We need a driverless forklift for industrial bakeries. People there still push mixer bowls by hand between mixer, proving rack and divider, in aisles full of colleagues on foot. The truck should fetch a bowl, lift it and set it down by itself. Plan on 20 a year, built to order.

The bowl is given: 1,000 kg with dough, 880 mm across the rim. Its 15 mm base plate has four 42 mm holes, two pairs 694 mm apart, one pair 157 mm on the truck's side of the bowl's centre, the other 80 mm beyond it. Stations hold it on a 400 mm square pedestal, with the plate's underside anywhere from 500 to 2,900 mm up and up to 10 mm out of place. The mixer's feet take the floor under and beside the bowl. Doors are 2.5 m high. Stay within 1.1 m wide and 2.0 m long without the bowl, and the 4 t goods lift must take the loaded truck. I want 1.5 m/s on long runs, a full lift in 30 s, a stop from top speed within 1.5 m on the level, and ramps of 3 %. Stability goes by ISO 22915. It must notice a 70 mm leg anywhere round its body. If power fails with a bowl up, one person must be able to bring it down and get the truck towed away. Chargers are 48 V, and there's flour dust everywhere.

Our shop is a steel fabricator: we cut, fold, weld and machine. The lathe takes 1 m between centres, and there's no money for moulds or castings of our own. Build cost should stay under €45,000.

## Design

## What a tonne at arm's length asks

The bowl's rim must clear the truck's front, so its centre sits 535 mm ahead of it. With the front axle 120 mm behind that face, the load tips with 1,000 kg × 0.655 m = 655 kg m. The worst cases are the bowl fully up (stability, mast bending), a turn (front wheels), and load-first braking, which unloads the rear.

## No legs under the bowl

| Choice | Alternative | Why it loses |
|---|---|---|
| Counterbalanced, all wheels behind the front face | Legs beside the bowl | They need the floor that the mixer's feet take |
| Two-stage mast | One fixed stage | The top roller sits 125 mm over the bowl's seat, so rails would reach 3,025 mm, above the door |
| One steered drive wheel at the rear | Two driven front wheels and a castor | Better grip, but two motors, gearboxes and brakes against the cost aim |
| Two rams beside the chains | One central ram | The head's bending moment doubles: 11.1 kN at 160 mm instead of 80 mm |

The goods lift limits mass, so ballast goes far back. Ten slabs (662 kg), a slab under the steering pinion (48 kg) and one under the battery (81 kg) make 791 kg. The eight upper slabs alone give 543 kg × 0.718 m = 390 kg m. The whole truck is estimated at 2,200 kg and 1,030 kg m, 1.6 times the load's moment. Laden, the drive wheel keeps (1,030 − 655) / 0.795 m = 472 kg.

## A mast that folds under the door

The inner mast rises 1,420 mm on the rams; two leaf chains over its head double that to 2,840 mm at the cradle. Both stages use one 103 × 40 × 12 mm channel in S355. The bowl hangs 658 mm ahead of the chains, so the rails see 9.81 kN × 0.658 m = 6.5 kN m. Two rails of 48 cm³ carry it at 67 MPa. With carriage rollers 345 mm apart, each roller bears 9.4 kN from the bowl.

The inner rails need outer tracks too. Flat bars are bevelled, welded on and milled, which avoids a special profile at 20 a year. The 40 mm head plate carries 890 N m across a bridge 58 mm wide: 58 MPa. Its corners are estimated at 100 MPa, to be tested.

## Lifting, and noticing a cradle that is caught

Hydraulics let gravity bring the load down without power. Each ram has a 35 mm bore and a 30 mm rod. The rod is free over 1,555 mm between the barrel's upper bracket and the head; it buckles at 34 kN, pinned at both ends, against 14.4 kN at the relief valve's 150 bar. Rod and barrel are both over 1.5 m long, too long for the lathe. They start as ground bar and honed tube, and most turned details go into piston, gland, collar and foot. Their own ends still need turning: the lathe's spindle must pass 45 mm, or a supplier does it.

If the cradle is caught on something on its way down, the chains go slack. Each fixed anchor is therefore sprung: its end drops 23 mm and works a switch that stops the lowering.

## Finding four holes

Four stainless pins carry the base plate on shoulders. Their cones end in 12 mm tips, so a 42 mm hole is caught up to (42 − 12) / 2 = 15 mm off. The arms pass the pedestal with 586 mm between them. Where the rib under each arm is 56 mm deep, arm, web plate and rib carry 1.67 kN m at about 50 MPa.

## What each axis needs and has

| Axis | Needs | Has |
|---|---|---|
| Traction | 3 % ramp 942 N + rolling at 1.5 % 471 N, × 0.115 m = 162 N m | 8 N m × 24 × 0.92 = 177 N m, rated 175; 400 peak |
| Steering at standstill, unladen | 0.55 × 12.7 kN × 75 mm / 4 = 131 N m | 1.27 × 50 × 5 × 0.8 = 254 N m, rated 250 |
| Lift | 2 × 11.1 kN chain pull + about 1.3 kN inner mast = 23.5 kN | 2 × 962 mm² at 142 bar, less 5 % = 26 kN |

The drive hangs under a sealed four-point slewing ring, and a screw head meets a stop just beyond 90° each way. Each front wheel, rated 2,000 kg, bears (3,200 − 472) / 2 = 1,364 kg at rest and an estimated 1,700 kg in a turn.

Only the drive wheel is braked: 16 N m × 24 / 0.115 m = 3.3 kN. Load first, its grip fades to an estimated 5.6 % of g. That direction is held to 1 m/s, and both to 0.3 m/s with the cradle over 500 mm.

## Pieces, steel and processes

Twenty a year pays for no moulds, so covers are folded sheet and ballast is cut plate.

| Pieces | Material | Process, and what it asks |
|---|---|---|
| Floor, bay walls, slabs | S355, S235 | Flame cut; slabs stay 10 mm off the bay walls, for welds and cutting scatter |
| Front wall, cheeks, drive deck | S355 | Laser cut; wheel-axle seats bored in line after welding |
| Covers, door, roof, post | S235 sheet, 3 to 5 mm | Laser cut, folded or rolled; seams welded and ground |
| Mast rails and cross bars | S355 | Sawn; the tracks welded to the inner rails are milled afterwards |
| Cradle and carriage | S355 | Laser cut; pin seats reamed in one jig after welding |
| Pins | Stainless 304 | Turned in two chuckings |
| Chain anchors, pinion | 42CrMo4 | Turned; anchors slotted, pinion hobbed and hardened |
| Steering gear | C45 | Laser-cut ring, bored, hobbed |
| Glands, thrust pads | Phosphor bronze | Turned |
| Battery slides | Acetal | Cut from sheet, countersunk |

Bought: wheel drive, steering gearmotor, slewing ring, wheels, mast rollers, chains, power pack, battery, controllers, scanners and navigation laser. Bearings are sealed against flour. Rated draw is 6,000 W / 48 V = 125 A, under the one-hour rate of the 150 Ah battery.

## Lines that move

The load sensor's leads climb the mast in a 64 × 15 mm cable carrier. Motor leads hang in a slack loop over the steering axis, which twists through ±90°. The lift hoses stay on the fixed parts and bend no tighter than R90. A draw wire measures the carriage itself, so chain wear doesn't falsify the height.

## Building it, and getting at it later

1. Weld and paint the chassis; fit battery slides and front wheels.
2. Lower in the drive with its deck, then the slabs over their tie rods.
3. Build the mast lying down, with rams and chains; crane it in and bolt it with eight M16.
4. Fit power pack, battery, control plate, roof and sensor post, then the covers.

A front wheel comes out with the mast in place: cover off, truck jacked up, one bolt undone, axle drawn outward. Mast rollers and pads need the mast off and lying down. That is the price of nesting the rails closely.

## Check against the brief

| Target | Verdict |
|---|---|
| 1,000 kg; ISO 22915 | To be tested. Estimated tipping at 20 % slope lowered (18 asked) and 6.7 % raised (4 asked); the first margin is thin. Sideways, 6 % raised and 15 + 1.4 × 5.4 km/h = 22.6 % unladen are still to be worked out |
| Plate at 500 to 2,900 mm | Met: seats travel 420 to 3,260 mm, cone tips 17 mm higher |
| Bowl 10 mm off | To be tested: the cones catch 15 mm, which leaves only 5 mm for the truck's own error |
| Floor under and beside the bowl | Met: all wheels stay behind the front face |
| 2.5 m door | Met: 2,253 mm lowered |
| 1.1 m wide, 2.0 m long | Met: 994 mm over the stop buttons; 1,776 mm from charging contacts to arm tips |
| 4 t goods lift | 3.2 t estimated; to be weighed |
| 1.5 m/s | Met drive end first: 13.1 rad/s × 0.115 m; load first 1 m/s |
| 3 % ramps | To be tested for pull: 162 of 175 N m rated, 400 at peak, leaves 8 % on an estimated mass and rolling resistance. Measure both; a shortfall asks for a larger motor. Braking down them is the weak point below |
| Full lift in 30 s | Met: 2,840 mm at 120 mm/s is 24 s |
| Stop within 1.5 m | To be tested: 1.15 m plus reaction, for which 0.35 m or 0.23 s is left, if the grip holds |
| 70 mm leg all round | Not yet met: one scanner in front, one at each rear corner. The wheel covers hide up to 33 mm beside the front corners from the rear ones, and up to 46 mm ahead of those corners from the front one, so covers or scanners must move |
| Power failure | Not yet met for towing. Manual lowering valve, brake release lever and two towing eyes; to be tried by one person. A hand drive to straighten a turned drive wheel must be added; it isn't in the model yet |
| 48 V chargers | Met: 48 V battery, charging contacts at the rear |
| Flour dust | To be tested; the drive bay is open below. The buyer must say whether the aisles are a dust-explosion zone: no unit is specified for one |
| Under €45,000 | Not costed; one drive unit, plate ballast, folded covers and a stock channel serve it |

The weakest point is braking load first down a 3 % ramp. Only 2.6 % of g is left, about 2 m from 1 m/s, so the computer's routes must take a loaded truck over ramps only with the bowl uphill: braking on the way down then presses the drive wheel onto the floor. A loaded stop on such a ramp must be measured before release, because the grip is only estimated; if it falls short, the front wheels need brakes.

design.py (build123d, millimetres) builds the pieces and their assembly, and ends with product, the parts list, where each made piece names the folder of its shop programs. Its other words: bodies: what moves as one, the first standing still; joins: how the copies of a body hold; joints: a tree, each at 0 in the pose drawn; holds_by: the pair that keeps a setting, or hand, or load; flexible: thin and springy; stops: copies that meet at the end of a range; couples: gears, screws, belts and cables; followers: pushed along until they touch; rolls: how it runs on the floor; springs: their two ends; cables: drawn only; order: each copy with the way it comes from, and how far; show: about six seconds of the product at work; along: threaded on before the wire is fixed; prop: only held or worked on; slings: cloth or cord fast to two bodies; carries: the load of its use; yearly: how many are made in a year; spec: the ratings, loads, sizes and flows of such a product; drives: what moves each axis; tools: tool points with their payload. Part 1 of 5:

FILE: design.py
"""Driverless counterbalanced lift truck for mixer bowls: three wheels, two-stage mast, cradle with four pins.

The load side is +x, the wheel covers end at x = 0, and the truck's right side is -y. The mast is drawn fully raised.
Plates of a weldment keep the truck's datum in their own plane; a pair of sizes is (from, to).
"""

import math
from functools import cache

from build123d import *


SIDES = (-1, 1)  # right, left
PITCH = {3: 0.5, 4: 0.7, 5: 0.8, 6: 1, 8: 1.25, 10: 1.5, 12: 1.75, 16: 2, 20: 2.5}  # ISO 261 coarse
CLEAR = {3: 3.4, 4: 4.5, 5: 5.5, 6: 6.6, 8: 9, 10: 11, 12: 13.5, 16: 17.5, 20: 22}  # ISO 273 medium
FIT = 0.02  # play of a located fit, off the shaft
LEAD, WELD_GAP = 1, 1  # lead-in chamfer; room in the notches of welded plates
EDGE_BREAK, PLAIN_HOLE = 0.3, 40  # on the cut edges that a hand meets, but for holes up to this size

# Body
HALF, SKIRT, TOP, FRONT = 460, 30, 1400, -48
REAR, CORNER = -1100, 210  # the rear face between its corners
WALL, GAP = 3, 2  # covers and the seams between them
RECESS, NOTCH, NOTCH_Z = 268, 321, (611, 650)  # half widths of the opening round the mast
SEAM = -762  # between side shells and rear covers
BEVEL, EDGE_R = 55, 30
BROW = [(FRONT, 1290), (-90, 1360), (-250, TOP)]
SHOULDER = [(-300, HALF, TOP - BEVEL), (FRONT, HALF, 1265), (-90, 400, 1355)]
NOSE = {-1: [(0, 362), (-66, 426)], 1: [(0, 145), (-46, 212)]}  # the right one is the taller
NOSE_ROOT, CAP_LAP, CAP_SLOT = FRONT - EDGE_R, 6, (-36, 348, 30, 8)  # how far the cap runs in under the shell; x, y, length, width
WHEEL_SEAM = {-1: [(-222, 279), (NOSE_ROOT, 231), (-32, 134)], 1: [(-222, 279), (NOSE_ROOT, 261)]}
PANEL_X, PANEL_Z = (-600, -285), {"lower": (142, 579), "upper": (627, 1225)}
PANEL_MID = sum(PANEL_X) / 2
LOCK_DROP, PULL_DROP, PULL = 44, 118, (108, 76, 20)
HOOK, HOOK_LENGTH, HOOK_T = 14, 200, 2  # the tongue that holds a panel's lower edge
BUMPER_Z, APRON_Z, BAND_Z = (SKIRT, 84), (142, 309), (311, 427)
DOOR_Z, DOOR_CROP = (429, 1233), [(-886, 429), (SEAM, 502)]
REAR_ROWS = [(610, REAR, CORNER), (1235, -892, 90), (TOP - BEVEL, -860, 90), (TOP, -812, EDGE_R)]  # height, rear face, corner
DOOR_STEPS, DOOR_R = 6, 75  # each conical corner is formed in steps on the brake
HINGE_Z, HINGE_PITCH, HINGE_PIN = (567, 1172), 38, (SEAM - GAP / 2, -HALF - 8)
HINGE_STRIP = (25, 8, 680)  # inside the door
LATCH, LATCH_REACH, CATCH = (-815, 800), 70, (5.3, 8, 16)  # on the door's left side
SHELL_SCREW_Z, COVER_SCREW_Z = (333, 797, 1268), (79, 228)
STAY, NOSE_SCREW_Z, COVER_SCREW = (373, 459), 67, (-48, 120)
SKIRT_SCREW_X, APRON_SCREW_Z, BUMPER_SCREW_Z = -654, 270, 55
STOP_BUTTON, BUTTON_HOLE, REAR_BUTTON_RISE, REAR_BUTTON_ANGLE = (-362, 1289), 22.5, 57, 30
CORNER_SAG = 1.6  # the ring nut spans the hollow of the crown's corner
LENS, LENS_PITCH = (-127, 1214), 116
STRIP_X, STRIP_Z, STRIP_ANGLE, STRIP_RIBS = -828, 347, 50, (21, 12)  # pitch and width of its two rows of LEDs
CLIP_Y, CLIP_Z = 62, (1335, 1375)  # two screws in the front wall
RATING_PLATE, RATING_PLACE = (160, 36, 0.5), (262, 1140)  # on the front wall, at y and z
ANTENNA, ANTENNA_PLACE, ANTENNA_STUD = (50, 28), (-290, 240), (12, 1, 14)

# Chassis
FLOOR_Z = (SKIRT, 80)
FIRE_X, BULK_X = (-264, -252), (-630, -610)  # front wall, bulkhead
INSIDE, DECK_Z, ROOF_T = HALF - WALL, TOP - WALL, 5
ROOF_Z = DECK_Z + ROOF_T
FRAME_Y, FRAME_RIM, LOCK_RAIL = (INSIDE - 10, INSIDE), 10, 64
LINER, LINER_REAR = (60, 65, 4), -835  # the groove that the rear scanners look along
LINER_TOP, LINER_BACK = FLOOR_Z[1] + LINER[0], INSIDE - LINER[1]
PRONG_Y, PRONG_X, LEDGE = (222, 322), -50, 50
CHEEK_T, CHEEK_X, CHEEK_TOP = 20, -140, 1340
BAY_Y, BAY_TOP, BAY_SLOT = (175, 215), 333, 165
BAY_NOTCH, GUARD_TIP = -1012, (-1068, 45)  # at the scanners' height the bay ends in a V, so that their views meet inside the body
SHELF_Z = (598, 606)
RUNNER, RUNNER_X = (20, 80), (-547, -337)
RUNNER_TOP = FLOOR_Z[1] + RUNNER[1]
BEAD = 10  # room for a fillet weld and the scatter of flame cutting, beside every slab
SLAB_X, SLAB_Y, SLAB_T, SLABS, SLAB_R = (-1060, -648), (BAY_Y[1] + BEAD, 441), 110, 4, 190
LOW_SLAB_T, LOW_SLAB_TAIL = 180, [(-975, 317), (-1000, SLAB_Y[0])]  # the tail bears the stack, outside the scanner's view
TIE_ROD_X, TIE_ROD_Y, SLAB_DUCT = (-900, -690), 272, (-895, -860, 388)
SLAB_EYE, LOW_SLAB_EYE = (-838, 326), (-796, 292)  # M16 for a lifting eye, over the centre of mass
TOW_EYE, TOW_Z, TOW_HOLE = (63, 35, 27), 200, 38  # DIN 580 M16: ring, eye and collar, shank; its sockets behind the apron
BAY_SLAB, BATTERY_SLAB_HALF = (110, 170), 380  # length and height; half length
SLAB_BASE = FLOOR_Z[1] + LOW_SLAB_T
SLAB_TOP, TIE_ROD_LENGTH = SLAB_BASE + SLABS * SLAB_T, 690
BULK_WINDOWS = [(0, 550, 340, 80), (0, 690, 330, 60), (0, 1340, 700, 60)]  # y, z, width, height
WALL_PORT_D = 20
WALL_PORTS = {"scanner": (-150, 330), "pressure": (64, 445), "right lamp": (-400, LENS[1]), "left lamp": (400, LENS[1]),
              "encoder": (180, 185), "spare": (82, 1355), "right drain": (-203, 1300), "left drain": (203, 1300)}  # y, z
HOSE_PORTS, HOSE_PORT_D, SWITCH_PORT = [(55, 800), (189, 900)], 18.5, (-160, 135, 22)
ROOF_PORT_D, ROOF_PORTS = 16, {"carrier": (-286, 125), "right slack": (-325, -160), "left slack": (-325, 160)}
ROOF_SCREW_Y, STRAP_X, STRAP_T, CROWN_SCREW_X, CROWN_SCREW_Y = 220, (-789, -739), 8, -778, (-225, -75, 75, 225)

# Wheels and steering
AXLE_X, LOAD_D, LOAD_Y = -120, 220, (338, 443)
AXLE_D, AXLE_HEAD, AXLE_WASHER, BEARING_6207 = 35, 42, (45, 8), (35, 72, 17)
INNER_CHEEK_Y, OUTER_CHEEK_Y = (PRONG_Y[1], 334), (447, INSIDE)
CHEEK_BROWS = {"inner": [(-WALL, 128), (-58, 205), (-58, 270)], "outer": [(-32, 128), (-72, 178), (-222, 270)]}
JIG_HOLES = [(-220, 70), (-220, 220), (-60, 70)]  # in the wheel cheeks, for boring and welding
WHEEL_HUB, WHEEL_WEB = (47, 81, 92), 20  # radii of boss, and of the rim inside and outside
BEARING_Y = (LOAD_Y[0] + 4, LOAD_Y[1] - 4 - BEARING_6207[2])
STEER_X, DRIVE_D, DRIVE_W, STUD_CIRCLE = -915, 230, 75, 80
MODULE, GEAR_TEETH, PINION_TEETH, BACKLASH = 3, 110, 22, 0.15
PINION_X = STEER_X + MODULE * (GEAR_TEETH + PINION_TEETH) / 2
GEAR_Z, GEAR_BORE, PINION_Z, PINION_BORE, KEY = (270, 295), 190, (267, 297), 25, (8, 7, 22)
INNER_CIRCLE, OUTER_CIRCLE, RING_SCREWS, RING_H = 222, 292, 8, 32
RING_SPIGOT, RING_LIP = 8, (268, 4)  # the gearbox centres gear and inner ring; a lip centres the outer ring in the deck
PILOT_PLAY = 0.15  # off each: the three fits move the mesh 0.23 at most, where the backlash allows 0.41
DRIVE_DECK_Z, DRIVE_DECK_SCREW_X = (BAY_TOP, BAY_TOP + 25), (-1050, -860, -670)
MOTOR_PILOT, MOTOR_SQUARE, MOTOR_TOP, STEER_MOTOR_H = 60, 80, 590, 130
BRAKE_D, BRAKE_H, RELEASE_Z, RELEASE_RANGE = 130, 55, 36, 10  # the motor's spring brake, and the pivot and throw of its hand release
MOTOR_STUDS, ENCODER_PLUGS = [(76, y) for y in (-15, 0, 15)], (-10, 10)  # U, V and W; to the drive and to the safety controller
KEYWAY, END_WASHER, KEEPER = 15.8, (45, 9), (33, 6)
STOP_SCREW_R, STOP_HEAD, STEER_STOP, STEER_RANGE = 146, 24, (40, 25, 40), 90  # the head of an M16 screw meets a block at 92 degrees

# Mast
RAIL = (103, 40, 12)  # depth, width and wall of the channel; a rolled mast profile
OUTER_X, OUTER_Y, OUTER_Z = -101, 264, (110, 1970)  # middle, back of the web, ends
INNER_X, INNER_Y, INNER_Z = -85, 220, (1540, 3455)
STRIP_W, TRACK_W = 20, 30
TRACK_STOCK, TRACK_FOOT, TRACK_BEVELS = 15, 5, (9, 4)  # the bar, how far from the weld it stays that thick, and the two sides of its K bevel
ROLLER_GAP = 95  # where a flange gives way to a roller
STROKE = 1420
ROLLER, ROLLER_PLAY = (35, 78, 22), 0.3  # 1 mm of play in its track, and this much sideways
STUB_SPIGOT, STUB_DEPTH, STUB_SHOULDER = 25, 8, (46, 2)  # the rest of the hole takes a plug weld
SHIM = (35, 45, 1)  # DIN 988; 0 to 2 mm of them set the side play
ROLLER_SEAT = STUB_SHOULDER[1] + SHIM[2]
ROLLER_ROOM = OUTER_Y - RAIL[2] - INNER_Y
PAD_H, PAD_SUNK = ROLLER_ROOM - ROLLER_SEAT - ROLLER[2] - ROLLER_PLAY, 0.5
TOP_ROLLER_Z, FOOT_ROLLER_Z, CARRIAGE_ROLLER_Z = 1925, 1590, (3040, 3385)
TIE, BAR_X, ARM_FRONT = (50, 15), (-251, -236), -60  # the hoops round the back of the outer rails
TIE_Z = {"foot": 135, "low": 540, "mount": 1200, "top": 1867}
TIE_Y = OUTER_Y + TIE[1]
MOUNT_X, MOUNT_T, MAST_SHIM = (-215, -168), 20, 2  # shims take up the welders' tolerance between mast and cheeks
CHEEK_Y = OUTER_Y + MOUNT_T + MAST_SHIM
CROSS, CROSS_Z, CROSS_HALF, CROSS_SPACER = (45, 15), (1680, 1998), 205, (25, 8)
CROSS_X = INNER_X - (RAIL[0] + CROSS[1]) / 2 - CROSS_SPACER[1]
FLAG, FLAG_GAP = (30, 120), 5  # it hangs under the lower cross bar, and alone reaches the reference switch, with the mast fully down
HEAD_T, HEAD_X, HEAD_Y, HEAD_R = 40, (-290, -232), (195, 262), 16  # the bridge carries 890 N m, from the chains' pull beside the rams
HEAD_PLUG, PLUG_BEVEL, HEAD_SCREW_PITCH = (20, 25), 6, 40  # thickness and height
CHAIN_Y, SHEAVE_X, SHEAVE_Z = 160, -171, 3520
CHAIN_PITCH, CHAIN_H, CHAIN_W, LEAF = 15.875, 15, 20, 2.4  # leaf chain BL544, ISO 4347
SHEAVE, BEARING_3205, CIRCLIP = (80, 100, 30), (25, 52, 20.6), (55, 2)  # tread, flanges, width; DIN 472 52 x 2
LUG_Y = (182, 202)
HOOD_Y, HOOD_T, HOOD_GAP = (143, LUG_Y[1]), 3, 3  # keeps a slack chain between the flanges
CHAIN_R = (SHEAVE[0] + CHAIN_H) / 2
ANCHOR, ANCHOR_PIN_D, ANCHOR_PIN_Z, ANCHOR_RELIEF = (26, 40, 120), 6, 32, 5  # head diameter and length, shank
ANCHOR_NUT, LOCK_NUT = 14.8, 8  # heights of ISO 4032 and ISO 4035 M16
TAKE_UP = 55  # at the carriage; a chain that is worn by 3 % asks 43
# A chain's fixed anchor is sprung. The empty carriage pulls it up with 665 N, against its sleeve; the spring pulls it down with 270 N, and
# with 115 N at the end of its drop, where a slack chain weighs 19 N at most. Its end then works a switch, at any height of the cradle
SLACK_DROP, SLACK_SPRING = 23, (3, 29, 7, 80)  # wire, outside, active coils, free length
SLEEVE, SLEEVE_FLANGE, SLEEVE_BORE = (22, 40), (30, 4), 16.5
SLACK_ROLLER, SLACK_PIVOT, SLACK_PITCH, SLACK_THROW = 18, (77, 18), 30, 28
ANCHOR_SLOT = (5.2, 22, 10)  # width, depth and pitch of the two slots for the end link of a BL544
E_CLIP = (5, 11, 0.7)  # DIN 6799
LOCK_PIN, LOCK_PIN_Z = (4, 28), 8 - ANCHOR[2]  # ISO 8752, under the anchor's nut
ANCHOR_PLATE_Z, ANCHOR_BLOCK_Z = (1892, 1907), (3150, 3175)
CARRIER_Y, CARRIER, CARRIER_PITCH, CARRIER_X, CARRIER_LOOP_Z = 108, (64, 15), 20, (-228.5, -172.5), 1727
CARRIER_END_Z, CARRIER_SCREW_PITCH, CARRIER_WALL, CARRIER_END = (1887, 3510), 36, 2, 40
GUIDE_W, GUIDE_T, GUIDE_CRANK = 76, 6, (1420, 1495, 26)
WIRE_X, ENCODER_PITCH, ENCODER_OUTLET = -128, 76, 86  # the draw wire runs from the foot bar to the carriage, before the cross bars
ENCODER_PLUG = (WALL_PORTS["encoder"][1] - TIE_Z["foot"], -44, 40)

# Rams
RAM_X, RAM_Y, BORE, BARREL_D, ROD_D, ROD_SCREW_DEPTH = -184, 240, 35, 45, 30, 30
RAM_SEAT, RAM_FOOT_Z, FOOT_SPIGOT, PORT_Z, PORT = (40, 50, 58), (325, 400), 8, 368, (16.66, 1.337, 13)  # G3/8
FOOT_LAND, FOOT_ROOT = 0.5, 2  # the barrel stands on a land that the root pass melts, and that sets the weld's root gap
PORT_CORE, PORT_FACE, OIL_WAY = (15.25, 19), (19, 26), 10  # ISO 1179 port on a milled face: its distance from the axis, its length
PISTON_H, PISTON_STUD, PISTON_PLAY, PISTON_PILOT = 70, 34, 0.6, (20, 8)
U_CUP, U_CUP_Z = (27, 6.3), 8  # root and width of the groove for a 27 x 35 lip seal, ISO 5597
GUIDE_BAND, GUIDE_BAND_Z = (30, 9.7), (24, 60)  # for 9.7 x 2.5 strip, ISO 10766
PISTON_Z = RAM_FOOT_Z[1] + FOOT_SPIGOT + STROKE
ROD_Z = PISTON_Z + PISTON_H
GLAND_NOSE, GLAND_THREAD, GLAND_FLANGE, COLLAR_D, COLLAR_LAP = 25, (42, 1.5, 26), 10, 56, 8
GLAND_GROOVE, WIPER, BARREL_LEAD = (35.2, 17, 4), (38, 5), (0.75, 2)  # O-ring 30 x 3
WIPER_LIP = (35.5, 2)  # bore and height of the lip that keeps the wiper in its groove, ISO 6195 type A
WIPER_Z = GLAND_THREAD[2] + GLAND_FLANGE - WIPER_LIP[1] - WIPER[1]
ROD_LEAD, ROD_LEAD_ANGLE, ROD_LEAD_R = 0.5, 15, 3  # depth, slope and blend at both ends, ISO 3601-2; the O-ring is squeezed 0.4
ROD_LEAD_RUN = ROD_LEAD / math.tan(math.radians(ROD_LEAD_ANGLE))
BARREL_TOP = ROD_Z + GLAND_NOSE
BARREL_PLAY = 0.75  # the barrel floats in its bracket
DRAIN_Z, DRAIN_ROOM, DRAIN_FLAT = 4.5, 8, 1  # past a flat on the gland, the room over the piston drains and breathes into the tank
DRAIN_Y, DRAIN_TUBE, DRAIN_HOLE, TANK_STUBS = WALL_PORTS["left drain"][0], 6, 8, (110, 150)
HOSE_D, HOSE_R, HOSE_X = 16, 90, -212  # DN8 of EN 857 2SC, and its least radius
VALVE_Z, VALVE_X, VALVE_HALF, INLET, OUTLET, GAUGE = (412, 565), -176, 20, (HOSE_X, 428), (-188, 510), (-220, 30)
TEST_PORT, COUPLING, ELBOW, STUD, GAUGE_THREAD = (-200, 505), 45, (32, 50), 12, 13.16  # gauge and test ports are G1/4
WALL_STUD, HOSE_ELBOW, FERRULE = (18, 1.5, 32), 26, (21, 36)  # bulkhead fittings 12L, ISO 8434-1
PIPE, PIPE_R, PIPE_Y, PIPE_TOP = (12, 1.5), 30, (-45, -105), 560
HOSE_KNEE = (PIPE_Y[1], PIPE_TOP + 70)

# Carriage and cradle
PLATE_X, PLATE_HALF, PLATE_Z, EAR = (9, 34), 288, (2985, 3425), (148, 3320)
SIDE_Y, SIDE_REAR, SIDE_WAIST = (156, INNER_Y - RAIL[2] - ROLLER_ROOM), -111, -100
ARM_Z, WEB_Z, ARM_Y, ARM_TIP, ARM_CRANK, ARM_ROOT = (3175, 3200), (3200, 3215), (293, 388), 658, 134, 150
WEB_END, WEB_POINT, WEB_HOLE = 420, (205, 305), (215, 70)
RIB_T, RIB_Y, RIB_ANGLE = 15, 278, 6
ARM_SCREW, RIB_SCREW = (455, 342), (465, -40)  # one under each arm, and one in each rib's flank
EAR_SLOT = (237, 3358, 84, 18)  # y, z, length, width
PIN_Y, PIN_TOP, PIN_SEAT, PIN_NOSE = 347, 3260, 25, (40, 17, 12)  # diameter, height, tip: it catches a bowl that stands 15 off
PINS = {"front": (615, 80, ARM_Z[1]), "rear": (378, 62, WEB_Z[1])}  # x, diameter, height of its foot
HORN_T, HORN_PAD = 10, (6, 40)
SENSOR_REACH, SENSOR_TOP, SENSOR_PORT, SENSOR_PORT_D, SENSOR_PLUG = 52, 3120, (70, 3140), 20, (42, -22)

# Bowl: the load
BOWL_X, BOWL_R, BOWL_T, BOWL_Z, BOWL_CORNER, RIM = 535, 430, 4, (3293, 3745), 70, (45, 10)
BOWL_PLATE_T, TABLE_R, HUB_D, HUB_Z, HUB_BOSS, FOOT_PLATE = 15, 360, 250, 3160, 130, (270, 264, 210)
BOWL_BASE, DOCK_HOLES, TABLE_HOLES = [(330, 392), (657, 392), (645, 290), (688, 225)], (632, 385, 56), (275, 70)
FOOT_HOLE, TABLE_DOWELS, HUB_BORE = (104, -62, 16), (255, 12), 44

# Post, sensors and electrics
POST_HALF, POST_T = 60, 4
POST_TOP = (2010, 2015)
POST_FRONT, POST_REAR = [(-258, ROOF_Z), (-370, POST_TOP[0])], [(-490, ROOF_Z), (-532, 1895), (-570, 1925), (-570, POST_TOP[0])]
NAV_X, NAV_Z, NAV_SCREW_PITCH, NAV_STUD_PITCH, NAV_SPACER, NAV_TUBE = -450, 2038, 70, (124, 84), 17, (10, 2)
NAV_STAY, CRADLE_T, CAP_Z, CAP_D, CAP_T = (100, 40), 6, 2246, 250, 4  # reach and width of the stay
SPOT_Z, LAMP_BOSS = 1974, (40, 16)
SCANNER_REACH, SCANNER_H, SCANNER_Z = 130, 130, (55, 85)
REAR_SCANNER, CORNER_HANGER_TURN = (-950, 384), 15  # far enough out to look along the flank and across the rear face
REAR_SCANNER_TURN, SCANNER_PLUG_PITCH = 30, 80  # under its hanger, so that its 270 degrees begin straight ahead
BRACKET, BRACKET_DROP, BRACKET_PITCH = (50, 5, 62), 45, 28  # width, thickness, leg
BATTERY, BATTERY_LUG, BATTERY_SCREW = (270, 640, 270), (130, 40, 10), (50, -342)
BATTERY_PLUG, BATTERY_STOP = (150, 46, 40), (120, 20, 50)
SLIDE, SLIDE_SUNK, SLIDE_TAPER = (20, 10), 6, (5, 40)  # acetal rails in the battery's channels
SLIDE_SCREW_Y, SLIDE_SINK = (-320, -10, 300), 1  # the heads lie under the face
BATTERY_LEADS = {"charge -": (-56, -150), "charge +": (-28, -110), "bus": (0, 70), "-": (28, 110), "+": (56, 150)}  # x on the plug, y in the window
PACK_X, PACK_Y, PACK_Z, PACK_FOOT, BUFFER = -437, -40, 735, (236, 200, 8), (30, 20, 8)
PACK_BLOCK, PACK_FLANGE, PACK_BOLT_PITCH, PACK_PORTS = (140, 60), 10, 120, [(-35, -15), (-35, 15)]
PANEL_RAIL, PANEL_RAIL_Z, BOARD_PLATE, BOARD_PLATE_SCREW_Y = (30, 15), (745, 1280), (840, 565, 5), (-390, 0, 390)
CHARGE_Z, CHARGE_PITCH = 392, 170
DEVICES = {  # on the control plate as seen from the rear: across, height above the floor, width, height, depth
    "Traction controller": (330, 880, 150, 200, 60), "Pump controller": (170, 880, 150, 200, 60), "Steering controller": (10, 880, 150, 200, 60),
    "Distributor": (-130, 880, 100, 200, 60), "Second contactor": (-230, 880, 70, 130, 60), "Contactor": (-310, 880, 70, 130, 60),
    "Fuse holder": (-385, 880, 50, 150, 60), "Precharge resistor": (-245, 985, 100, 30, 40),
    "Computer": (300, 1130, 190, 170, 60), "Safety controller": (85, 1130, 210, 170, 60), "Converter": (-340, 1130, 90, 170, 60),
    "Radio": (320, 1243, 80, 44, 40), "Gyro": (220, 1243, 80, 44, 40), "Sounder": (-140, 1243, 80, 44, 40)}
FEEDS = {"Steering controller": (8, -8), "Pump controller": (-24, -40), "Traction controller": (-56, -72)}  # heights of B+ and B-
POLES, PHASES, CONTACTORS = {"+": -45, "-": -15}, {"U": -40, "V": 0, "W": 40}, ("Contactor", "Second contactor")
TERMINALS = {  # studs and keyed plugs: across, up, diameter
    **{name: {**{pole: (u, v, 16) for (pole, u), v in zip(POLES.items(), rows)},
              **{phase: (u, 35, 16) for phase, u in ({"M+": 20, "M-": -20} if name == "Pump controller" else PHASES).items()},
              **{way: (u, 68, 14) for way, u in (("bus out", -54), ("torque off", -18), ("sensor", 18), ("bus in", 54))}}
       for name, rows in FEEDS.items()},
    "Distributor": {"+": (-32, 40, 18), "-": (-32, -68, 18), "converter": (-10, 70, 12),
                    **{(name, pole): (u, v, 14) for name, rows in FEEDS.items() for pole, u, v in zip(POLES, (8, 32), rows)}},
    **{name: {"low": (0, -36, 18), "high": (0, 36, 18), "coil": (-22, 0, 12)} for name in CONTACTORS},
    "Fuse holder": {"in": (0, 0, 18), "out": (0, -36, 18), "converter": (0, 38, 12)}, "Precharge resistor": {"in": (-20, 0, 8), "out": (20, 0, 8)},
    "Computer": {way: (35 * (k % 5 - 2), 90 * (k // 5) - 45, 14) for k, way in enumerate(
        ("safety", "battery", "drives", "sensor supply", "sensor bus", "board", "gyro", "navigation", "radio", "display"))},
    "Safety controller": {way: (40 * (k % 5 - 2), 36 * (k // 5) - 54, 12) for k, way in enumerate(
        ("Contactor", "Steering controller", "Pump controller", "Traction controller", "computer",
         "Second contactor", "steering", "traction", "reference", "front scanner",
         "board", "left scanner", "service", "right scanner", "rear button",
         "left button", "left slack", "height", "right slack", "right button"))},
    "Converter": {"+": (-20, -45, 14), "-": (20, -45, 14), "24 V": (0, 45, 14)},
    "Radio": {"plug": (10, 0, 14), "antenna": (-12, 0, 8)}, **{name: {"plug": (0, 0, 14)} for name in ("Gyro", "Sounder")}}
BOARD, BOARD_AT, BOARD_PITCH, STANDOFF, STANDOFF_D = (180, 110, 1.6), (-130, 1130), (85, 100), 12, 4.2
BOARD_PLUGS = {  # keyed 5.08 mm headers
    "supply": (-70, 40), "left lamp": (-52, 40), "spot": (-34, 40), "sounder": (-16, 40), "right lamp": (16, 40), "computer": (53, 40),
    "left strip": (-52, -40), "brake": (-34, -40), "valve": (-12, -40), "right strip": (16, -40), "safety": (53, -40)}


# Helpers

def mid(pair):
    return (pair[0] + pair[1]) / 2


def span(pair):
    return pair[1] - pair[0]


def about(centre, size):
    return (centre - size / 2, centre + size / 2)


def facing(point, way, x_dir=None):
    """A place whose z axis points along way."""
    return Location(Plane(point, x_dir=x_dir, z_dir=way))


def copies(piece, places, z=0):
    """The piece at each place, z further along that place's axis."""
    return [place * Pos(Z=z) * piece for place in places]


def circle_of(diameter, count, z, start=0.5):
    """Places on a bolt circle, facing up."""
    return [Rot(Z=360 * (k + start) / count) * Pos(diameter / 2, 0, z) for k in range(count)]


def both_sides(corners):
    """Closes half an outline by its mirror image: the first coordinate changes sign."""
    return corners + [(-c[0], *c[1:]) for c in corners[::-1] if c[0]]


def both_flanks(corners):
    """Closes half a plan by its mirror image: y changes sign."""
    return corners + [(c[0], -c[1], *c[2:]) for c in corners[::-1] if c[1]]


def outline(corners):
    """A sketch through corners (u, v) or (u, v, radius)."""
    with BuildSketch() as sketch:
        with BuildLine():
            Polyline([c[:2] for c in corners], close=True)
        make_face()
        for corner in corners:
            if len(corner) > 2:
                fillet(sketch.vertices().sort_by_distance((*corner[:2], 0))[0], corner[2])
    return sketch.sketch


def folded(line, thickness, radius):
    """The section of a sheet that lies to the left of a line of corners, with bends of that inner radius."""
    lefts = [Vector(a[1] - b[1], b[0] - a[0]).normalized() for a, b in zip(line, line[1:])]
    near, far = [], []
    for corner, a, b in zip(line, lefts[:1] + lefts, lefts + lefts[-1:]):
        other = Vector(*corner) + (a + b) * (thickness / (1 + a.dot(b)))
        radii = [[radius + thickness], [radius]][::1 if a.cross(b).Z > 0 else -1] if a != b else [[], []]
        near.append((*corner, *radii[0]))
        far.append((other.X, other.Y, *radii[1]))
    return outline(near + far[::-1])


def block(xs, ys, zs, mode=Mode.ADD):
    with Locations((mid(xs), mid(ys), mid(zs))):
        Box(abs(span(xs)), abs(span(ys)), abs(span(zs)), mode=mode)


def rod(diameter, start, end, mode=Mode.ADD):
    start, end = Vector(start), Vector(end)
    with Locations(facing((start + end) / 2, end - start)):
        Cylinder(diameter / 2, (end - start).length, mode=mode)


def turn(profile, mode=Mode.ADD):
    """Revolves corners (radius, z) about z."""
    revolve(Plane.XZ * outline(profile), Axis.Z, mode=mode)


def drill(places, diameter, depth):
    """Plain holes, down from each place."""
    with Locations(*[place * Pos(Z=0.5 - depth / 2) for place in places]):
        Cylinder(diameter / 2, depth + 1, mode=Mode.SUBTRACT)


def seat(places, diameter, depth):
    """Reamed or bored holes with a lead-in, down from each place."""
    with Locations(*places):
        CounterSinkHole(diameter / 2, (diameter + LEAD) / 2, depth, 90)


@cache
def tapped_hole(size, depth):
    core, deep = (size - PITCH[size]) / 2, depth + 3 * PITCH[size]
    with BuildPart() as hole:
        turn([(0, 0), (size / 2, 0), (size / 2, -depth), (core, -depth), (core, -deep), (0, -deep - 0.6 * core)])
    return hole.part


def tap(places, size, depth):
    """Blind tapped holes, down from each place."""
    with Locations(*places):
        add(tapped_hole(size, depth), mode=Mode.SUBTRACT)


def countersink(places, size, depth, sunk=0.0):
    """Seats for ISO 10642 heads, with their clearance holes."""
    with Locations(*places):
        CounterSinkHole(CLEAR[size] / 2, 1.12 * size + sunk, depth, 90)


def dressed(piece, thickness, stays_square=lambda middle: False):
    """A cut piece with its outline and windows broken on both faces, but for the cuts that stay square."""
    across = lambda edge: abs(edge.length - thickness) < 0.01
    hole = lambda edge: edge.is_closed and edge.length < math.pi * PLAIN_HOLE
    with BuildPart() as part:
        add(piece)
        cuts = part.faces().filter_by(lambda face: any(map(across, face.edges())) and not stays_square(face.center()))
        chamfer(cuts.edges().filter_by(lambda edge: not across(edge) and not hole(edge)), EDGE_BREAK)
    return part.part


def teeth(count):
    """Involute spur teeth of 20 degrees, one of them on +x."""
    radius, angle = MODULE * count / 2, math.radians(20)
    involute = lambda a: math.tan(a) - a
    half = lambda r: (math.pi * MODULE / 2 - BACKLASH) / (2 * radius) + involute(angle) - involute(math.acos(min(1, radius * math.cos(angle) / r)))
    polar = lambda r, a: (r * math.cos(a), r * math.sin(a))
    radii = [radius + MODULE * (0.45 * k - 1.25) for k in range(6)]
    root, tip, step = radii[0], radii[-1], 2 * math.pi / count
    with BuildLine() as tooth:
        Spline([polar(r, -half(r)) for r in radii])
        ThreePointArc(polar(tip, -half(tip)), polar(tip, 0), polar(tip, half(tip)))
        Spline([polar(r, half(r)) for r in radii[::-1]])
        ThreePointArc(polar(root, half(root)), polar(root, step / 2), polar(root, step - half(root)))
    return Face(Wire([edge.rotate(Axis.Z, 360 * k / count) for k in range(count) for edge in tooth.edges()]))


def crown_place(angle):
    """A place on the crown's wall: on the rear face for angle 0, else that far round the right corner."""
    radius = REAR_ROWS[1][2]
    corner = Pos(radius, (radius - HALF) * bool(angle), REAR_BUTTON_RISE) * Rot(Z=angle)
    return Location(CROWN_PLANE) * corner * facing((-radius, 0, 0), ASTERN, (0, -1, 0))


def shoulder_at(s):
    """The middle of a shoulder's sheet; the left one is the right one turned over."""
    a, b, c = (Vector(x, s * y, z) for x, y, z in SHOULDER)
    return facing(a, (b - a).cross(c - a), b - a) * Pos(Z=s * WALL / 2)


# Places that holes and fasteners share

UP, DOWN, AHEAD, ASTERN = (0, 0, 1), (0, 0, -1), (1, 0, 0), (-1, 0, 0)
STEER_AT, PINION_AT = Pos(STEER_X, 0, 0), Pos(PINION_X, 0, 0) * Rot(Z=180 / PINION_TEETH)
WHEEL_AT = facing((STEER_X, 0, DRIVE_D / 2), (0, -1, 0), AHEAD)
BOWL_AT = Pos(BOWL_X, 0, 0)
RAM_AT = [Pos(RAM_X, s * RAM_Y, 0) * Rot(Z=-90 * s) for s in SIDES]  # the port looks inward
BOARD_PLATE_AT = facing((BULK_X[0] - PANEL_RAIL[1] - BOARD_PLATE[2], 0, 0), ASTERN, (0, -1, 0))
DOOR_LEAF_AT = [Pos(*HINGE_PIN, z) for z in HINGE_Z]
HINGE_STRIP_AT = Pos(HINGE_PIN[0] - HINGE_PITCH / 2, HINGE_STRIP[1] / 2 - INSIDE, mid(HINGE_Z))
LATCH_AT = facing((LATCH[0], HALF, LATCH[1]), (0, 1, 0), AHEAD)
REAR_LINE = [(rear, z) for z, rear, _ in REAR_ROWS]
CROWN_LEAN = math.degrees(math.atan2(REAR_LINE[2][0] - REAR_LINE[1][0], REAR_LINE[2][1] - REAR_LINE[1][1]))
CROWN_PLANE = Plane(Pos(REAR_LINE[1][0], 0, REAR_LINE[1][1]) * Rot(Y=CROWN_LEAN))


def side_place(s, x, z, y=HALF):
    return facing((x, s * y, z), (0, s, 0), (-s, 0, 0))


def shell_screws(s):
    return [side_place(s, mid(FIRE_X), z) for z in SHELL_SCREW_Z] + [facing((FRONT, s * STAY[0], STAY[1]), AHEAD)]


def cover_screws(s):
    nose = facing((0, s * mid(INNER_CHEEK_Y), NOSE_SCREW_Z), AHEAD)
    return [side_place(s, mid(FIRE_X), z) for z in COVER_SCREW_Z] + [side_place(s, *COVER_SCREW), nose]


def hinge_screws(s, y=HALF):
    return [side_place(s, HINGE_PIN[0] + HINGE_PITCH / 2, z + k * HINGE_PITCH / 2, y) for z in HINGE_Z for k in SIDES]


def door_screws(height):
    """On the door's hinge leaves, at a height above the door's face."""
    return [at * facing((-HINGE_PITCH / 2, 8 - height, k * HINGE_PITCH / 2), (0, -1, 0)) for at in DOOR_LEAF_AT for k in SIDES]


def lens_screws(s, y=HALF):
    return [side_place(s, LENS[0], LENS[1] + k * LENS_PITCH / 2, y) for k in SIDES]


def skirt_screws(z, inset=0):
    return [side_place(s, SKIRT_SCREW_X, z, HALF - inset) for s in SIDES] + [facing((REAR + inset, s * mid(BAY_Y), z), ASTERN) for s in SIDES]


def pair(pitch, z=0):
    """Two places across y, facing up."""
    return [Pos(0, s * pitch / 2, z) for s in SIDES]


def square(width, height, z=0):
    return [Pos(a * width / 2, b * height / 2, z) for a in SIDES for b in SIDES]


def device_screws(name, z=0):
    _, _, width, height, _ = DEVICES[name]
    if height < width / 1.5:
        return [Pos(s * (width / 2 - 7), 0, z) for s in SIDES]
    return square(width - 16, height - 16, z) if width > 100 else pair(height - 16, z)


def device_at(name):
    return BOARD_PLATE_AT * Pos(*DEVICES[name][:2])


PANEL_AT = {level: [side_place(s, PANEL_MID, zs[0]) for s in SIDES] for level, zs in PANEL_Z.items()}
LOCKS = [side_place(s, PANEL_MID, zs[1] - LOCK_DROP) for zs in PANEL_Z.values() for s in SIDES]
PULLS = [side_place(s, PANEL_MID, zs[1] - PULL_DROP) for zs in PANEL_Z.values() for s in SIDES]
BUTTONS = [side_place(s, *STOP_BUTTON) for s in SIDES] + [crown_place(REAR_BUTTON_ANGLE)]
DISPLAY_AT = crown_place(0)
ROOF_SCREWS = [Pos(mid(xs), s * ROOF_SCREW_Y, ROOF_Z) for xs in (FIRE_X, BULK_X) for s in SIDES]
ROOF_GROMMETS = [Pos(*port, ROOF_Z) for port in ROOF_PORTS.values()] + [Pos(NAV_X, 0, POST_TOP[1])]
WALL_GROMMETS = [facing((FIRE_X[1], *port), AHEAD) for port in WALL_PORTS.values()]
RATING_AT = facing((FIRE_X[1], *RATING_PLACE), AHEAD, UP)
ANTENNA_AT = Pos(*ANTENNA_PLACE, ROOF_Z)
TOW_SOCKETS = [facing((REAR, s * mid(BAY_Y), TOW_Z), ASTERN) for s in SIDES]
CLIP_SCREWS = [facing((FIRE_X[1], CLIP_Y, z), AHEAD) for z in CLIP_Z]
GUARD_SCREWS = [facing((BAY_NOTCH - WALL, s * mid(BAY_Y), mid((FLOOR_Z[1], LINER_TOP))), ASTERN) for s in SIDES]
CROWN_SCREWS = [Pos(CROWN_SCREW_X, y, TOP) for y in CROWN_SCREW_Y]
DECK_SCREWS = [Pos(x, s * mid(BAY_Y), DRIVE_DECK_Z[1]) for s in SIDES for x in DRIVE_DECK_SCREW_X]
TIE_RODS = [Pos(x, s * TIE_ROD_Y, 0) for s in SIDES for x in TIE_ROD_X]
MAST_BOLTS = [side_place(s, x, TIE_Z[level], CHEEK_Y + CHEEK_T) for s in SIDES for level in ("low", "mount") for x in MOUNT_X]
ROLLERS = ([side_place(-s, INNER_X, TOP_ROLLER_Z, -(OUTER_Y - RAIL[2])) for s in SIDES]
           + [side_place(s, OUTER_X, FOOT_ROLLER_Z, INNER_Y) for s in SIDES]
           + [side_place(s, INNER_X, z, SIDE_Y[1]) for s in SIDES for z in CARRIAGE_ROLLER_Z])
SHEAVES = [side_place(-s, SHEAVE_X, SHEAVE_Z, -CHAIN_Y) for s in SIDES]
HEAD_SCREWS = [side_place(s, INNER_X + k * HEAD_SCREW_PITCH / 2, INNER_Z[1] - HEAD_PLUG[1] / 2, INNER_Y) for s in SIDES for k in SIDES]
ANCHORS = ([Pos(SHEAVE_X - CHAIN_R, s * CHAIN_Y, ANCHOR_PLATE_Z[1]) for s in SIDES]
           + [Pos(SHEAVE_X + CHAIN_R, s * CHAIN_Y, ANCHOR_BLOCK_Z[1]) for s in SIDES])
ANCHOR_HEADS = [at * Pos(Z=rise) for at, rise in zip(ANCHORS, [SLACK_DROP] * 2 + [LOCK_NUT + TAKE_UP + ANCHOR_RELIEF] * 2)]
ANCHOR_EYES = [at * Pos(Z=ANCHOR_PIN_Z) for at in ANCHOR_HEADS]
SPRING_FEET = [at * Pos(Z=-span(ANCHOR_PLATE_Z) - SLEEVE[1]) for at in ANCHORS[:2]]
ANCHOR_NUTS = ([at * Pos(Z=-SLEEVE_FLANGE[1] - ANCHOR_NUT) for at in SPRING_FEET]
               + [at * Pos(Z=-span(ANCHOR_BLOCK_Z) - ANCHOR_NUT) for at in ANCHORS[2:]])
AXLES = [side_place(s, AXLE_X, LOAD_D / 2, 0) for s in SIDES]
RELEASE_AT = STEER_AT * Pos(Z=MOTOR_TOP + RELEASE_Z)
RIBS = [Pos(PLATE_X[1] + 0.8, s * RIB_Y, ARM_Z[0]) * Rot(Z=s * RIB_ANGLE) for s in SIDES]
ARM_SCREWS = ([facing((ARM_SCREW[0], s * ARM_SCREW[1], ARM_Z[0]), DOWN) for s in SIDES]
              + [at * side_place(s, *RIB_SCREW, RIB_T / 2) for at, s in zip(RIBS, SIDES)])
PIN_FEET = [Pos(x, s * PIN_Y, 0) for x, _, _ in PINS.values() for s in SIDES]
BRACKETS = ([Pos(BAR_X[1], 0, SCANNER_Z[0] + SCANNER_H)]
            + [Pos(REAR_SCANNER[0], s * REAR_SCANNER[1], SCANNER_Z[1] + SCANNER_H) * Rot(Z=180 - s * CORNER_HANGER_TURN) * Pos(X=-SCANNER_REACH)
               for s in SIDES])
SCANNER_TURNS = [Rot(Z=-s * REAR_SCANNER_TURN) for s in (0, *SIDES)]
SCANNERS = [at * Pos(SCANNER_REACH, 0, 0) * turned for at, turned in zip(BRACKETS, SCANNER_TURNS)]
SCANNER_PLUGS = [at * plug * turned.inverse() for at, turned in zip(SCANNERS, SCANNER_TURNS) for plug in pair(SCANNER_PLUG_PITCH)]
SENSOR_BRACKET_AT = Pos(PLATE_X[1], 0, SENSOR_TOP)
SENSOR_AT = SENSOR_BRACKET_AT * Pos(SENSOR_REACH, 0, 0)
BRACKET_SCREWS = [facing((BRACKET[1], s * BRACKET_PITCH / 2, -BRACKET_DROP), AHEAD) for s in SIDES]
HANGER_SCREWS = [Pos(s * 18, 0) for s in SIDES]
CARRIER_ENDS = [facing((x - way * CARRIER[1] / 2, CARRIER_Y, z - CARRIER_END / 2), (way, 0, 0), UP)
                for x, z, way in zip(CARRIER_X, CARRIER_END_Z, (1, -1))]
CARRIER_SCREWS = [end * at for end in CARRIER_ENDS for at in pair(CARRIER_SCREW_PITCH)]
VALVE_INLET_AT, GAUGE_AT = side_place(-1, *INLET, VALVE_HALF), side_place(1, GAUGE[0], WALL_PORTS["pressure"][1], VALVE_HALF)
VALVE_ELBOW_AT = Pos(OUTLET[0], VALVE_HALF, OUTLET[1]) * Rot(Z=90)
TEST_PORT_AT = side_place(-1, *TEST_PORT, VALVE_HALF)
VALVE_PORTS = [(VALVE_INLET_AT, PORT[0]), (side_place(1, *OUTLET, VALVE_HALF), PORT[0]), (GAUGE_AT, GAUGE_THREAD), (TEST_PORT_AT, GAUGE_THREAD)]
RAM_PORTS = [at * Pos(PORT_FACE[0], 0, PORT_Z) * Rot(X=180) for at in RAM_AT]
RAM_COUPLING_AT = RAM_PORTS[0] * Rot(Y=90)
DRAIN_AT = facing((COLLAR_D / 2, 0, DRAIN_Z), AHEAD, DOWN)
DRAINS = [at * Pos(Z=BARREL_TOP) * DRAIN_AT for at in RAM_AT]
HOSE_COUPLING_AT = facing((HOSE_X, PIPE_Y[1], PIPE_TOP + 25), DOWN)
WALL_ELBOWS = [facing((FIRE_X[1], y, z), AHEAD, way) for (y, z), way in
               zip(HOSE_PORTS, ((0, HOSE_KNEE[0] - HOSE_PORTS[0][0], HOSE_KNEE[1] - HOSE_PORTS[0][1]), DOWN))]  # x is the hose's way
WALL_NUTS = [facing((FIRE_X[0], *port), ASTERN, UP) for port in HOSE_PORTS]
HOSE_ELBOWS = [facing((FIRE_X[1] - WALL_STUD[2] + 10, *port), ASTERN, UP) for port in HOSE_PORTS]
VALVE_SCREWS = [facing((BAR_X[1], 0, TIE_Z["low"] + k * 12), AHEAD) for k in SIDES]
ENCODER_AT = facing((BAR_X[1], CARRIER_Y, TIE_Z["foot"]), AHEAD, UP)
WIRE_EYE_AT = facing((WIRE_X, CARRIER_Y, CARRIER_END_Z[1] - HORN_PAD[1]), DOWN)
SWITCH_AT = facing((BAR_X[1], *SWITCH_PORT[:2]), AHEAD, UP)
SLACK_AT = [facing((BAR_X[0], s * CHAIN_Y, TIE_Z["top"]), ASTERN, DOWN) for s in SIDES]
SLACK_SCREWS = [at * hole for at in SLACK_AT for hole in pair(SLACK_PITCH)]
CATCH_AT = facing((LATCH[0] + LATCH_REACH, FRAME_Y[0], LATCH[1]), (0, -1, 0))
BATTERY_AT = Pos(mid(RUNNER_X), 0, RUNNER_TOP)
BATTERY_FOOT = SLIDE[1] - SLIDE_SUNK
BATTERY_SCREWS = [Pos(s * BATTERY_SCREW[0], BATTERY_SCREW[1]) for s in SIDES]
BATTERY_PLUG_AT = Pos(0, -BATTERY[1] / 2, BATTERY[2] - BATTERY_PLUG[2])
SLIDES = [Pos(x, 0, RUNNER_TOP) for x in RUNNER_X]
SLIDE_SCREWS = [Pos(0, y) for y in SLIDE_SCREW_Y]
PACK_AT = Pos(PACK_X, PACK_Y, SHELF_Z[1] + BUFFER[1])
PACK_SCREWS = square(PACK_FOOT[0] - 24, PACK_FOOT[1] - 24)
PACK_ENDS = [facing((PACK_X, PACK_Y + s * PACK_BLOCK[1] / 2, PACK_Z), (0, s, 0), (-s, 0, 0)) for s in SIDES]
KNOB_AT = facing((PACK_X + PACK_BLOCK[0] / 2, PACK_Y, PACK_Z), AHEAD)
PACK_BOLTS = square(PACK_BOLT_PITCH, PACK_BOLT_PITCH, PACK_FLANGE)
CHARGE_AT = facing((REAR, 0, CHARGE_Z), ASTERN, UP)
NAV_AT = Pos(NAV_X, 0, NAV_Z)
NAV_STUDS = square(*NAV_STUD_PITCH)
CAP_SCREWS = [Pos(x, 0, CAP_Z - NAV_Z + CAP_T) for x in (-15, 60)]
SPOT_AT = facing((POST_REAR[-1][0], 0, SPOT_Z), ASTERN)
INTERFACE_AT = BOARD_PLATE_AT * Pos(*BOARD_AT, STANDOFF - BOARD_PLATE[2])
BOARD_HOLES = [Pos(k * BOARD_PITCH[0], 0) * at for k in (-1, 0, 1) for at in pair(BOARD_PITCH[1])]
BOARD_POSTS = [Pos(*BOARD_AT) * at for at in BOARD_HOLES]
BOARD_PLATE_SCREWS = [Pos(y, z) for z in PANEL_RAIL_Z for y in BOARD_PLATE_SCREW_Y]


# Covers: folded steel sheet. Where two sheets meet, the groove between their edges is welded and ground flush; the weld is left out

SIDE_WAYS, FRONT_WAYS, TOP_WAYS = [(0, -1, 0)], [(1, -1, 0), (1, 0, 0)], [(0, -1, 1), (0, 0, 1), (0, 1, 1)]
SECTION = both_sides([(HALF, 0), (HALF, TOP - BEVEL, EDGE_R), (HALF - BEVEL, TOP, EDGE_R)])


def room_within(bounds, *views):
    """The room inside a cover whose outside follows an outline in each of these planes."""
    with BuildPart() as room:
        block(*bounds)
        for plane, corners in views:
            with BuildSketch(plane):
                add(outline(corners))
                offset(amount=-WALL)
            extrude(amount=2 * TOP, both=True, mode=Mode.INTERSECT)
    return room.part


def facing_ways(room, ways):
    """The faces whose normal has these signs in x, y and z."""
    return room.faces().filter_by(lambda face: tuple((v > 1e-4) - (v < -1e-4) for v in face.normal_at()) in ways)


def trimmed(faces, plane):
    """What lies on the side of the plane that it faces."""
    return split(faces, plane, mode=Mode.PRIVATE).faces()


def sheet_over(faces):
    """A wall outside these faces, with square edges."""
    for face in faces:
        thicken(face, WALL)


def front_plan(front):
    return Plane.XY, [(REAR, 0), (REAR, -HALF), (front, -HALF, EDGE_R), (front, 0)]


def nose_slope(s):
    """The outside of a nose's cap."""
    (x0, z0), (x1, z1) = NOSE[s]
    return Plane((x0, 0, z0), (0, 1, 0), (z1 - z0, 0, x0 - x1))


@cache
def shell_room():
    """Drawn on the right, like all that both sides have."""
    profile = [(REAR, 0), (FRONT, 0), *[(*corner, EDGE_R) for corner in BROW], (REAR, TOP)]
    with BuildPart() as room:
        add(room_within(((SEAM, 0), (-HALF, -RECESS), (SKIRT, TOP)), front_plan(FRONT), (Plane.YZ, SECTION), (Plane.XZ, profile)))
        split(bisect_by=Plane(shoulder_at(-1)).offset(-WALL / 2), keep=Keep.BOTTOM)
    return room.part

def side_shell(s):
    """One blank: the side, with the front and the bevelled top folded from it."""
    top, seam = PANEL_Z["lower"][1], WHEEL_SEAM[s][:2]
    hem = [(SEAM, BAND_Z[0]), (PANEL_X[0], BAND_Z[0]), (PANEL_X[0], top, 4), (PANEL_X[1], top, 4), (PANEL_X[1], seam[0][1]), *seam]
    with BuildPart() as shell:
        sheet_over(facing_ways(shell_room(), SIDE_WAYS + TOP_WAYS))
        sheet_over(trimmed(facing_ways(shell_room(), FRONT_WAYS), nose_slope(s).offset(GAP * (s > 0))))
        with BuildSketch(Plane.XZ.offset(INSIDE)):
            add(outline([(SEAM, 0), *hem, (NOSE_ROOT, 0)]))
            with Locations((PANEL_MID, mid(PANEL_Z["upper"]))):
                RectangleRounded(span(PANEL_X), span(PANEL_Z["upper"]), 4)
        extrude(amount=WALL, mode=Mode.SUBTRACT)
        with BuildSketch(Plane.YZ.offset(FRONT)):
            add(outline([(-NOTCH, 0), (-NOTCH, NOTCH_Z[0]), (-RECESS, NOTCH_Z[1]), (0, NOTCH_Z[1]), (0, 0)]))
        extrude(amount=-WALL, mode=Mode.SUBTRACT)
        drill(shell_screws(-1), CLEAR[6], WALL)
        drill(hinge_screws(-1), CLEAR[5], WALL)
        drill(lens_screws(-1), CLEAR[4], WALL)
        drill([side_place(-1, *LENS)], 10, WALL)
        drill([side_place(-1, *STOP_BUTTON)], BUTTON_HOLE, WALL)
        if s > 0:
            mirror(about=Plane.XZ, mode=Mode.REPLACE)
    return shell.part


def dressed_shell(s):
    """The cuts round the shoulder and over the nose stay square: they are welded, or lie in a closed seam."""
    shoulder = lambda at: at.X > SHOULDER[0][0] and at.Z > SHOULDER[1][2]
    nose = lambda at: at.X > NOSE_ROOT - GAP and at.Z < NOSE[s][1][1] + 2 * EDGE_R
    return dressed(side_shell(s), WALL, stays_square=lambda middle: shoulder(middle) or nose(middle))


def make_right_shell():
    return dressed_shell(-1)


def make_left_shell():
    return dressed_shell(1)


def brow(s):
    """Closes a shell between its front and its top."""
    with BuildPart() as strip:
        sheet_over(facing_ways(shell_room(), [(1, 0, 1)]))
        if s > 0:
            mirror(about=Plane.XZ, mode=Mode.REPLACE)
    return strip.part


def make_right_brow():
    return brow(-1)


def make_left_brow():
    return brow(1)


def make_shoulder():
    facet, = facing_ways(shell_room(), [(1, -1, 1)])
    with BuildPart() as plate:
        extrude(Plane(shoulder_at(-1)).to_local_coords(facet), WALL, UP)
    return plate.part


@cache
def nose_room(s):
    (x0, z0), (x1, z1) = NOSE[s]
    crest = (x0 + 3 * (x1 - x0), z0 + 3 * (z1 - z0))
    profile = [(REAR, 0), (x0, 0), (x0, z0, EDGE_R), crest, (REAR, crest[1])]
    return room_within(((PANEL_X[1], 0), (-HALF, -NOTCH), (SKIRT, TOP)), front_plan(0), (Plane.XZ, profile))


def nose_wall(s, corners):
    """The side and front round a load wheel, within an outline as seen from the side."""
    with BuildPart() as wall:
        sheet_over(facing_ways(nose_room(s), SIDE_WAYS + FRONT_WAYS))
        with BuildSketch(Plane.XZ.offset(RECESS)):
            add(outline(corners))
        extrude(amount=HALF, mode=Mode.INTERSECT)
    return wall.part


def nose_sheet():
    """Welded to the right shell, above the wheel cover."""
    seam = WHEEL_SEAM[-1][1:]
    return nose_wall(-1, [(NOSE_ROOT, TOP), *seam, (10, seam[-1][1]), (10, TOP)])


def make_right_nose():
    """The edges that are welded to shell and cap stay square."""
    return dressed(nose_sheet(), WALL, stays_square=lambda middle: middle.Z > NOSE[-1][0][1] - 2 * EDGE_R)


def nose_cap(s):
    """The slope over a nose, with a lip rolled down to its front."""
    front = FRONT - CAP_LAP
    with BuildPart() as room:
        add(nose_room(s))
        with BuildSketch():
            add(outline([(10, 0), (front, 0), (front, EDGE_R + 5 - HALF), (NOSE_ROOT, CAP_LAP + 5 - HALF), (NOSE_ROOT, -HALF), (10, -HALF)]))
        extrude(amount=TOP, mode=Mode.INTERSECT)
    with BuildPart() as cap:
        sheet_over(facing_ways(room.part, [(1, 0, 1)]))
        if s < 0:
            with BuildSketch(nose_slope(s)):
                with Locations((-CAP_SLOT[1], CAP_SLOT[0] / nose_slope(s).y_dir.X)):
                    SlotOverall(*CAP_SLOT[2:])
            extrude(amount=-WALL, mode=Mode.SUBTRACT)
        else:
            mirror(about=Plane.XZ, mode=Mode.REPLACE)
    return cap.part


def make_right_nose_cap():
    return nose_cap(-1)


def make_left_nose_cap():
    return nose_cap(1)


def wheel_cover(s):
    seam = [(x - GAP / 2, z - GAP) for x, z in WHEEL_SEAM[s]]
    with BuildPart() as cover:
        add(nose_wall(s, [(PANEL_X[1], SKIRT), (PANEL_X[1], seam[0][1]), *seam, (10, seam[-1][1]), (10, SKIRT)]))
        drill(cover_screws(-1), CLEAR[6], WALL)
        if s > 0:
            mirror(about=Plane.XZ, mode=Mode.REPLACE)
    return cover.part


def make_right_wheel_cover():
    return dressed(wheel_cover(-1), WALL)


def make_left_wheel_cover():
    """The edge that its cap is welded to stays square."""
    return dressed(wheel_cover(1), WALL, stays_square=lambda middle: middle.X > NOSE_ROOT and middle.Z > NOSE[1][0][1] - EDGE_R)


def door_facet(angle):
    """The inside of the door where it touches a conical corner, that far round from the rear face toward the right side."""
    out, s = Vector(ASTERN).rotate(Axis.Z, angle), -math.copysign(1, angle)
    low, high = [Vector(rear + radius, s * (HALF - radius), z) + out * radius for z, rear, radius in REAR_ROWS[:2]]
    return Plane(low, z_dir=Vector(UP).cross(out).cross(high - low)).offset(-WALL)


def door_sheet():
    with BuildPart() as room:
        block((REAR, SEAM - GAP), (-HALF, HALF), (REAR_ROWS[0][0], DOOR_Z[1]))
        for k in range(-DOOR_STEPS, DOOR_STEPS + 1):
            split(bisect_by=door_facet(90 * k / DOOR_STEPS), keep=Keep.BOTTOM)
        fillet(room.edges().filter_by(lambda edge: 0.1 < abs((edge % 0).Z) < 0.999), DOOR_R - WALL)
    with BuildPart() as door:
        sheet_over(room.faces().filter_by(lambda face: face.normal_at().X < 0.01 and abs(face.normal_at().Z) < 0.9))
        drill(door_screws(0)[2:], CLEAR[5], WALL)
        drill([LATCH_AT], 13, WALL)
        drill([LATCH_AT * at for at in pair(44)], CLEAR[5], WALL)
    return door.part


def make_rear_door():
    return dressed(door_sheet(), WALL)


def rear_strip(front, zs):
    """A strip rolled round both rear corners."""
    with BuildPart() as strip:
        with BuildSketch(Plane.XY.offset(zs[0])):
            add(folded(both_flanks([(front, HALF), (REAR, HALF)]), WALL, CORNER - WALL))
        extrude(amount=span(zs))
    return strip.part


def door_skirt_sheet():
    """The upright foot of the door."""
    with BuildPart() as foot:
        add(rear_strip(SEAM - GAP, (DOOR_Z[0], REAR_ROWS[0][0])))
        with BuildSketch(Plane.XZ):
            add(outline([*DOOR_CROP, (SEAM, DOOR_Z[0])]))
        extrude(amount=HALF + 10, both=True, mode=Mode.SUBTRACT)
        drill(door_screws(0)[:2], CLEAR[5], WALL)
    return foot.part


def make_door_skirt():
    return dressed(door_skirt_sheet(), WALL)


def make_hinge_strip():
    """Takes the hinge screws and spreads their load over the door's height."""
    with BuildPart() as strip:
        Box(*HINGE_STRIP)
        drill([HINGE_STRIP_AT.inverse() * at for at in door_screws(-WALL)], 5, HINGE_STRIP[1])
    return strip.part


@cache
def crown_room():
    plan = both_flanks([(-SEAM, HALF), (0, HALF, REAR_ROWS[1][2])])
    profile = [(0, 0), (0, TOP), *[(*corner, EDGE_R) for corner in REAR_LINE[:1:-1]], REAR_LINE[1], (REAR_LINE[1][0], 0)]
    return room_within(((REAR, SEAM - GAP), (-HALF, HALF), (DOOR_Z[1] + 2 * GAP, TOP)), (CROWN_PLANE, plan), (Plane.YZ, SECTION), (Plane.XZ, profile))


def crown_slopes():
    """The faces that look rearward, from the foot up."""
    return facing_ways(crown_room(), [(-1, 0, 1)]).sort_by(Axis.Z)


def crown_sheet():
    """The top of the rear slope, with display and stop button."""
    with BuildPart() as crown:
        sheet_over([crown_slopes()[0], *facing_ways(crown_room(), [(x, s, -x) for x in (-1, 0) for s in SIDES])])
        drill([BUTTONS[2], DISPLAY_AT], BUTTON_HOLE, 2 * WALL)
    return crown.part


def make_crown():
    """Its upper edge stays square, for the weld to brow and lid."""
    return dressed(crown_sheet(), WALL, stays_square=lambda middle: middle.Z > TOP - BEVEL - EDGE_R)


def make_crown_brow():
    with BuildPart() as strip:
        sheet_over(crown_slopes()[1:])
    return strip.part


def lid_sheet():
    with BuildPart() as lid:
        sheet_over(facing_ways(crown_room(), TOP_WAYS))
        drill(CROWN_SCREWS, CLEAR[6], WALL)
    return lid.part


def make_crown_lid():
    return dressed(lid_sheet(), WALL)


def band_sheet():
    """Carries the light strips and the charging contacts."""
    peak = DOOR_CROP[1][1] - GAP
    with BuildPart() as band:
        add(rear_strip(SEAM - GAP / 2, (BAND_Z[0], peak)))
        with BuildSketch(Plane.XZ):
            add(outline([(REAR - 10, BAND_Z[1]), (DOOR_CROP[0][0] + GAP, BAND_Z[1]), (SEAM, peak), (REAR - 10, peak)]))
        extrude(amount=HALF + 10, both=True, mode=Mode.SUBTRACT)
        drill([side_place(s, STRIP_X - 8, STRIP_Z) for s in SIDES], 4, WALL)
        drill([side_place(s, STRIP_X - 30, STRIP_Z) for s in SIDES], 10, WALL)
        drill([CHARGE_AT * at for at in pair(CHARGE_PITCH)], 5, WALL)
        drill([CHARGE_AT * at for at in pair(70)], 20, WALL)
    return band.part


def make_band():
    return dressed(band_sheet(), WALL)


def skirt(zs, screw_z):
    with BuildPart() as strip:
        add(rear_strip(PANEL_X[0], zs))
        drill(skirt_screws(screw_z), CLEAR[10], WALL)
    return strip.part


def apron_sheet():
    """The towing eyes are screwed in through two holes at the rear."""
    with BuildPart() as apron:
        add(skirt(APRON_Z, APRON_SCREW_Z))
        drill(TOW_SOCKETS, TOW_HOLE, WALL)
    return apron.part


def make_apron():
    return dressed(apron_sheet(), WALL)


def bumper_sheet():
    return skirt(BUMPER_Z, BUMPER_SCREW_Z)


def make_bumper():
    return dressed(bumper_sheet(), WALL)


def make_bay_guard():
    """Shuts the scanners' slot behind the drive wheel and the steering gear."""
    line = both_flanks([(BAY_NOTCH - WALL, BAY_Y[1]), (BAY_NOTCH - WALL, BAY_Y[0] - 5), GUARD_TIP])
    with BuildPart() as guard:
        with BuildSketch(Plane.XY.offset(FLOOR_Z[1] + GAP)):
            add(folded(line, WALL, WALL))
        extrude(amount=LINER[0] - 2 * GAP)
        drill(GUARD_SCREWS, CLEAR[6], WALL)
    return guard.part


def access_panel(level):
    height = span(PANEL_Z[level])
    with BuildPart() as panel:
        with BuildSketch():
            with Locations((0, height / 2)):
                RectangleRounded(span(PANEL_X) - 2 * GAP, height - 2 * GAP, 3)
            with Locations((0, height - PULL_DROP)):
                RectangleRounded(PULL[0] - 10, PULL[1] - 10, 6, mode=Mode.SUBTRACT)
            with Locations((0, height - LOCK_DROP)):
                Circle(CLEAR[10] / 2, mode=Mode.SUBTRACT)
        extrude(amount=-WALL)
    return panel.part
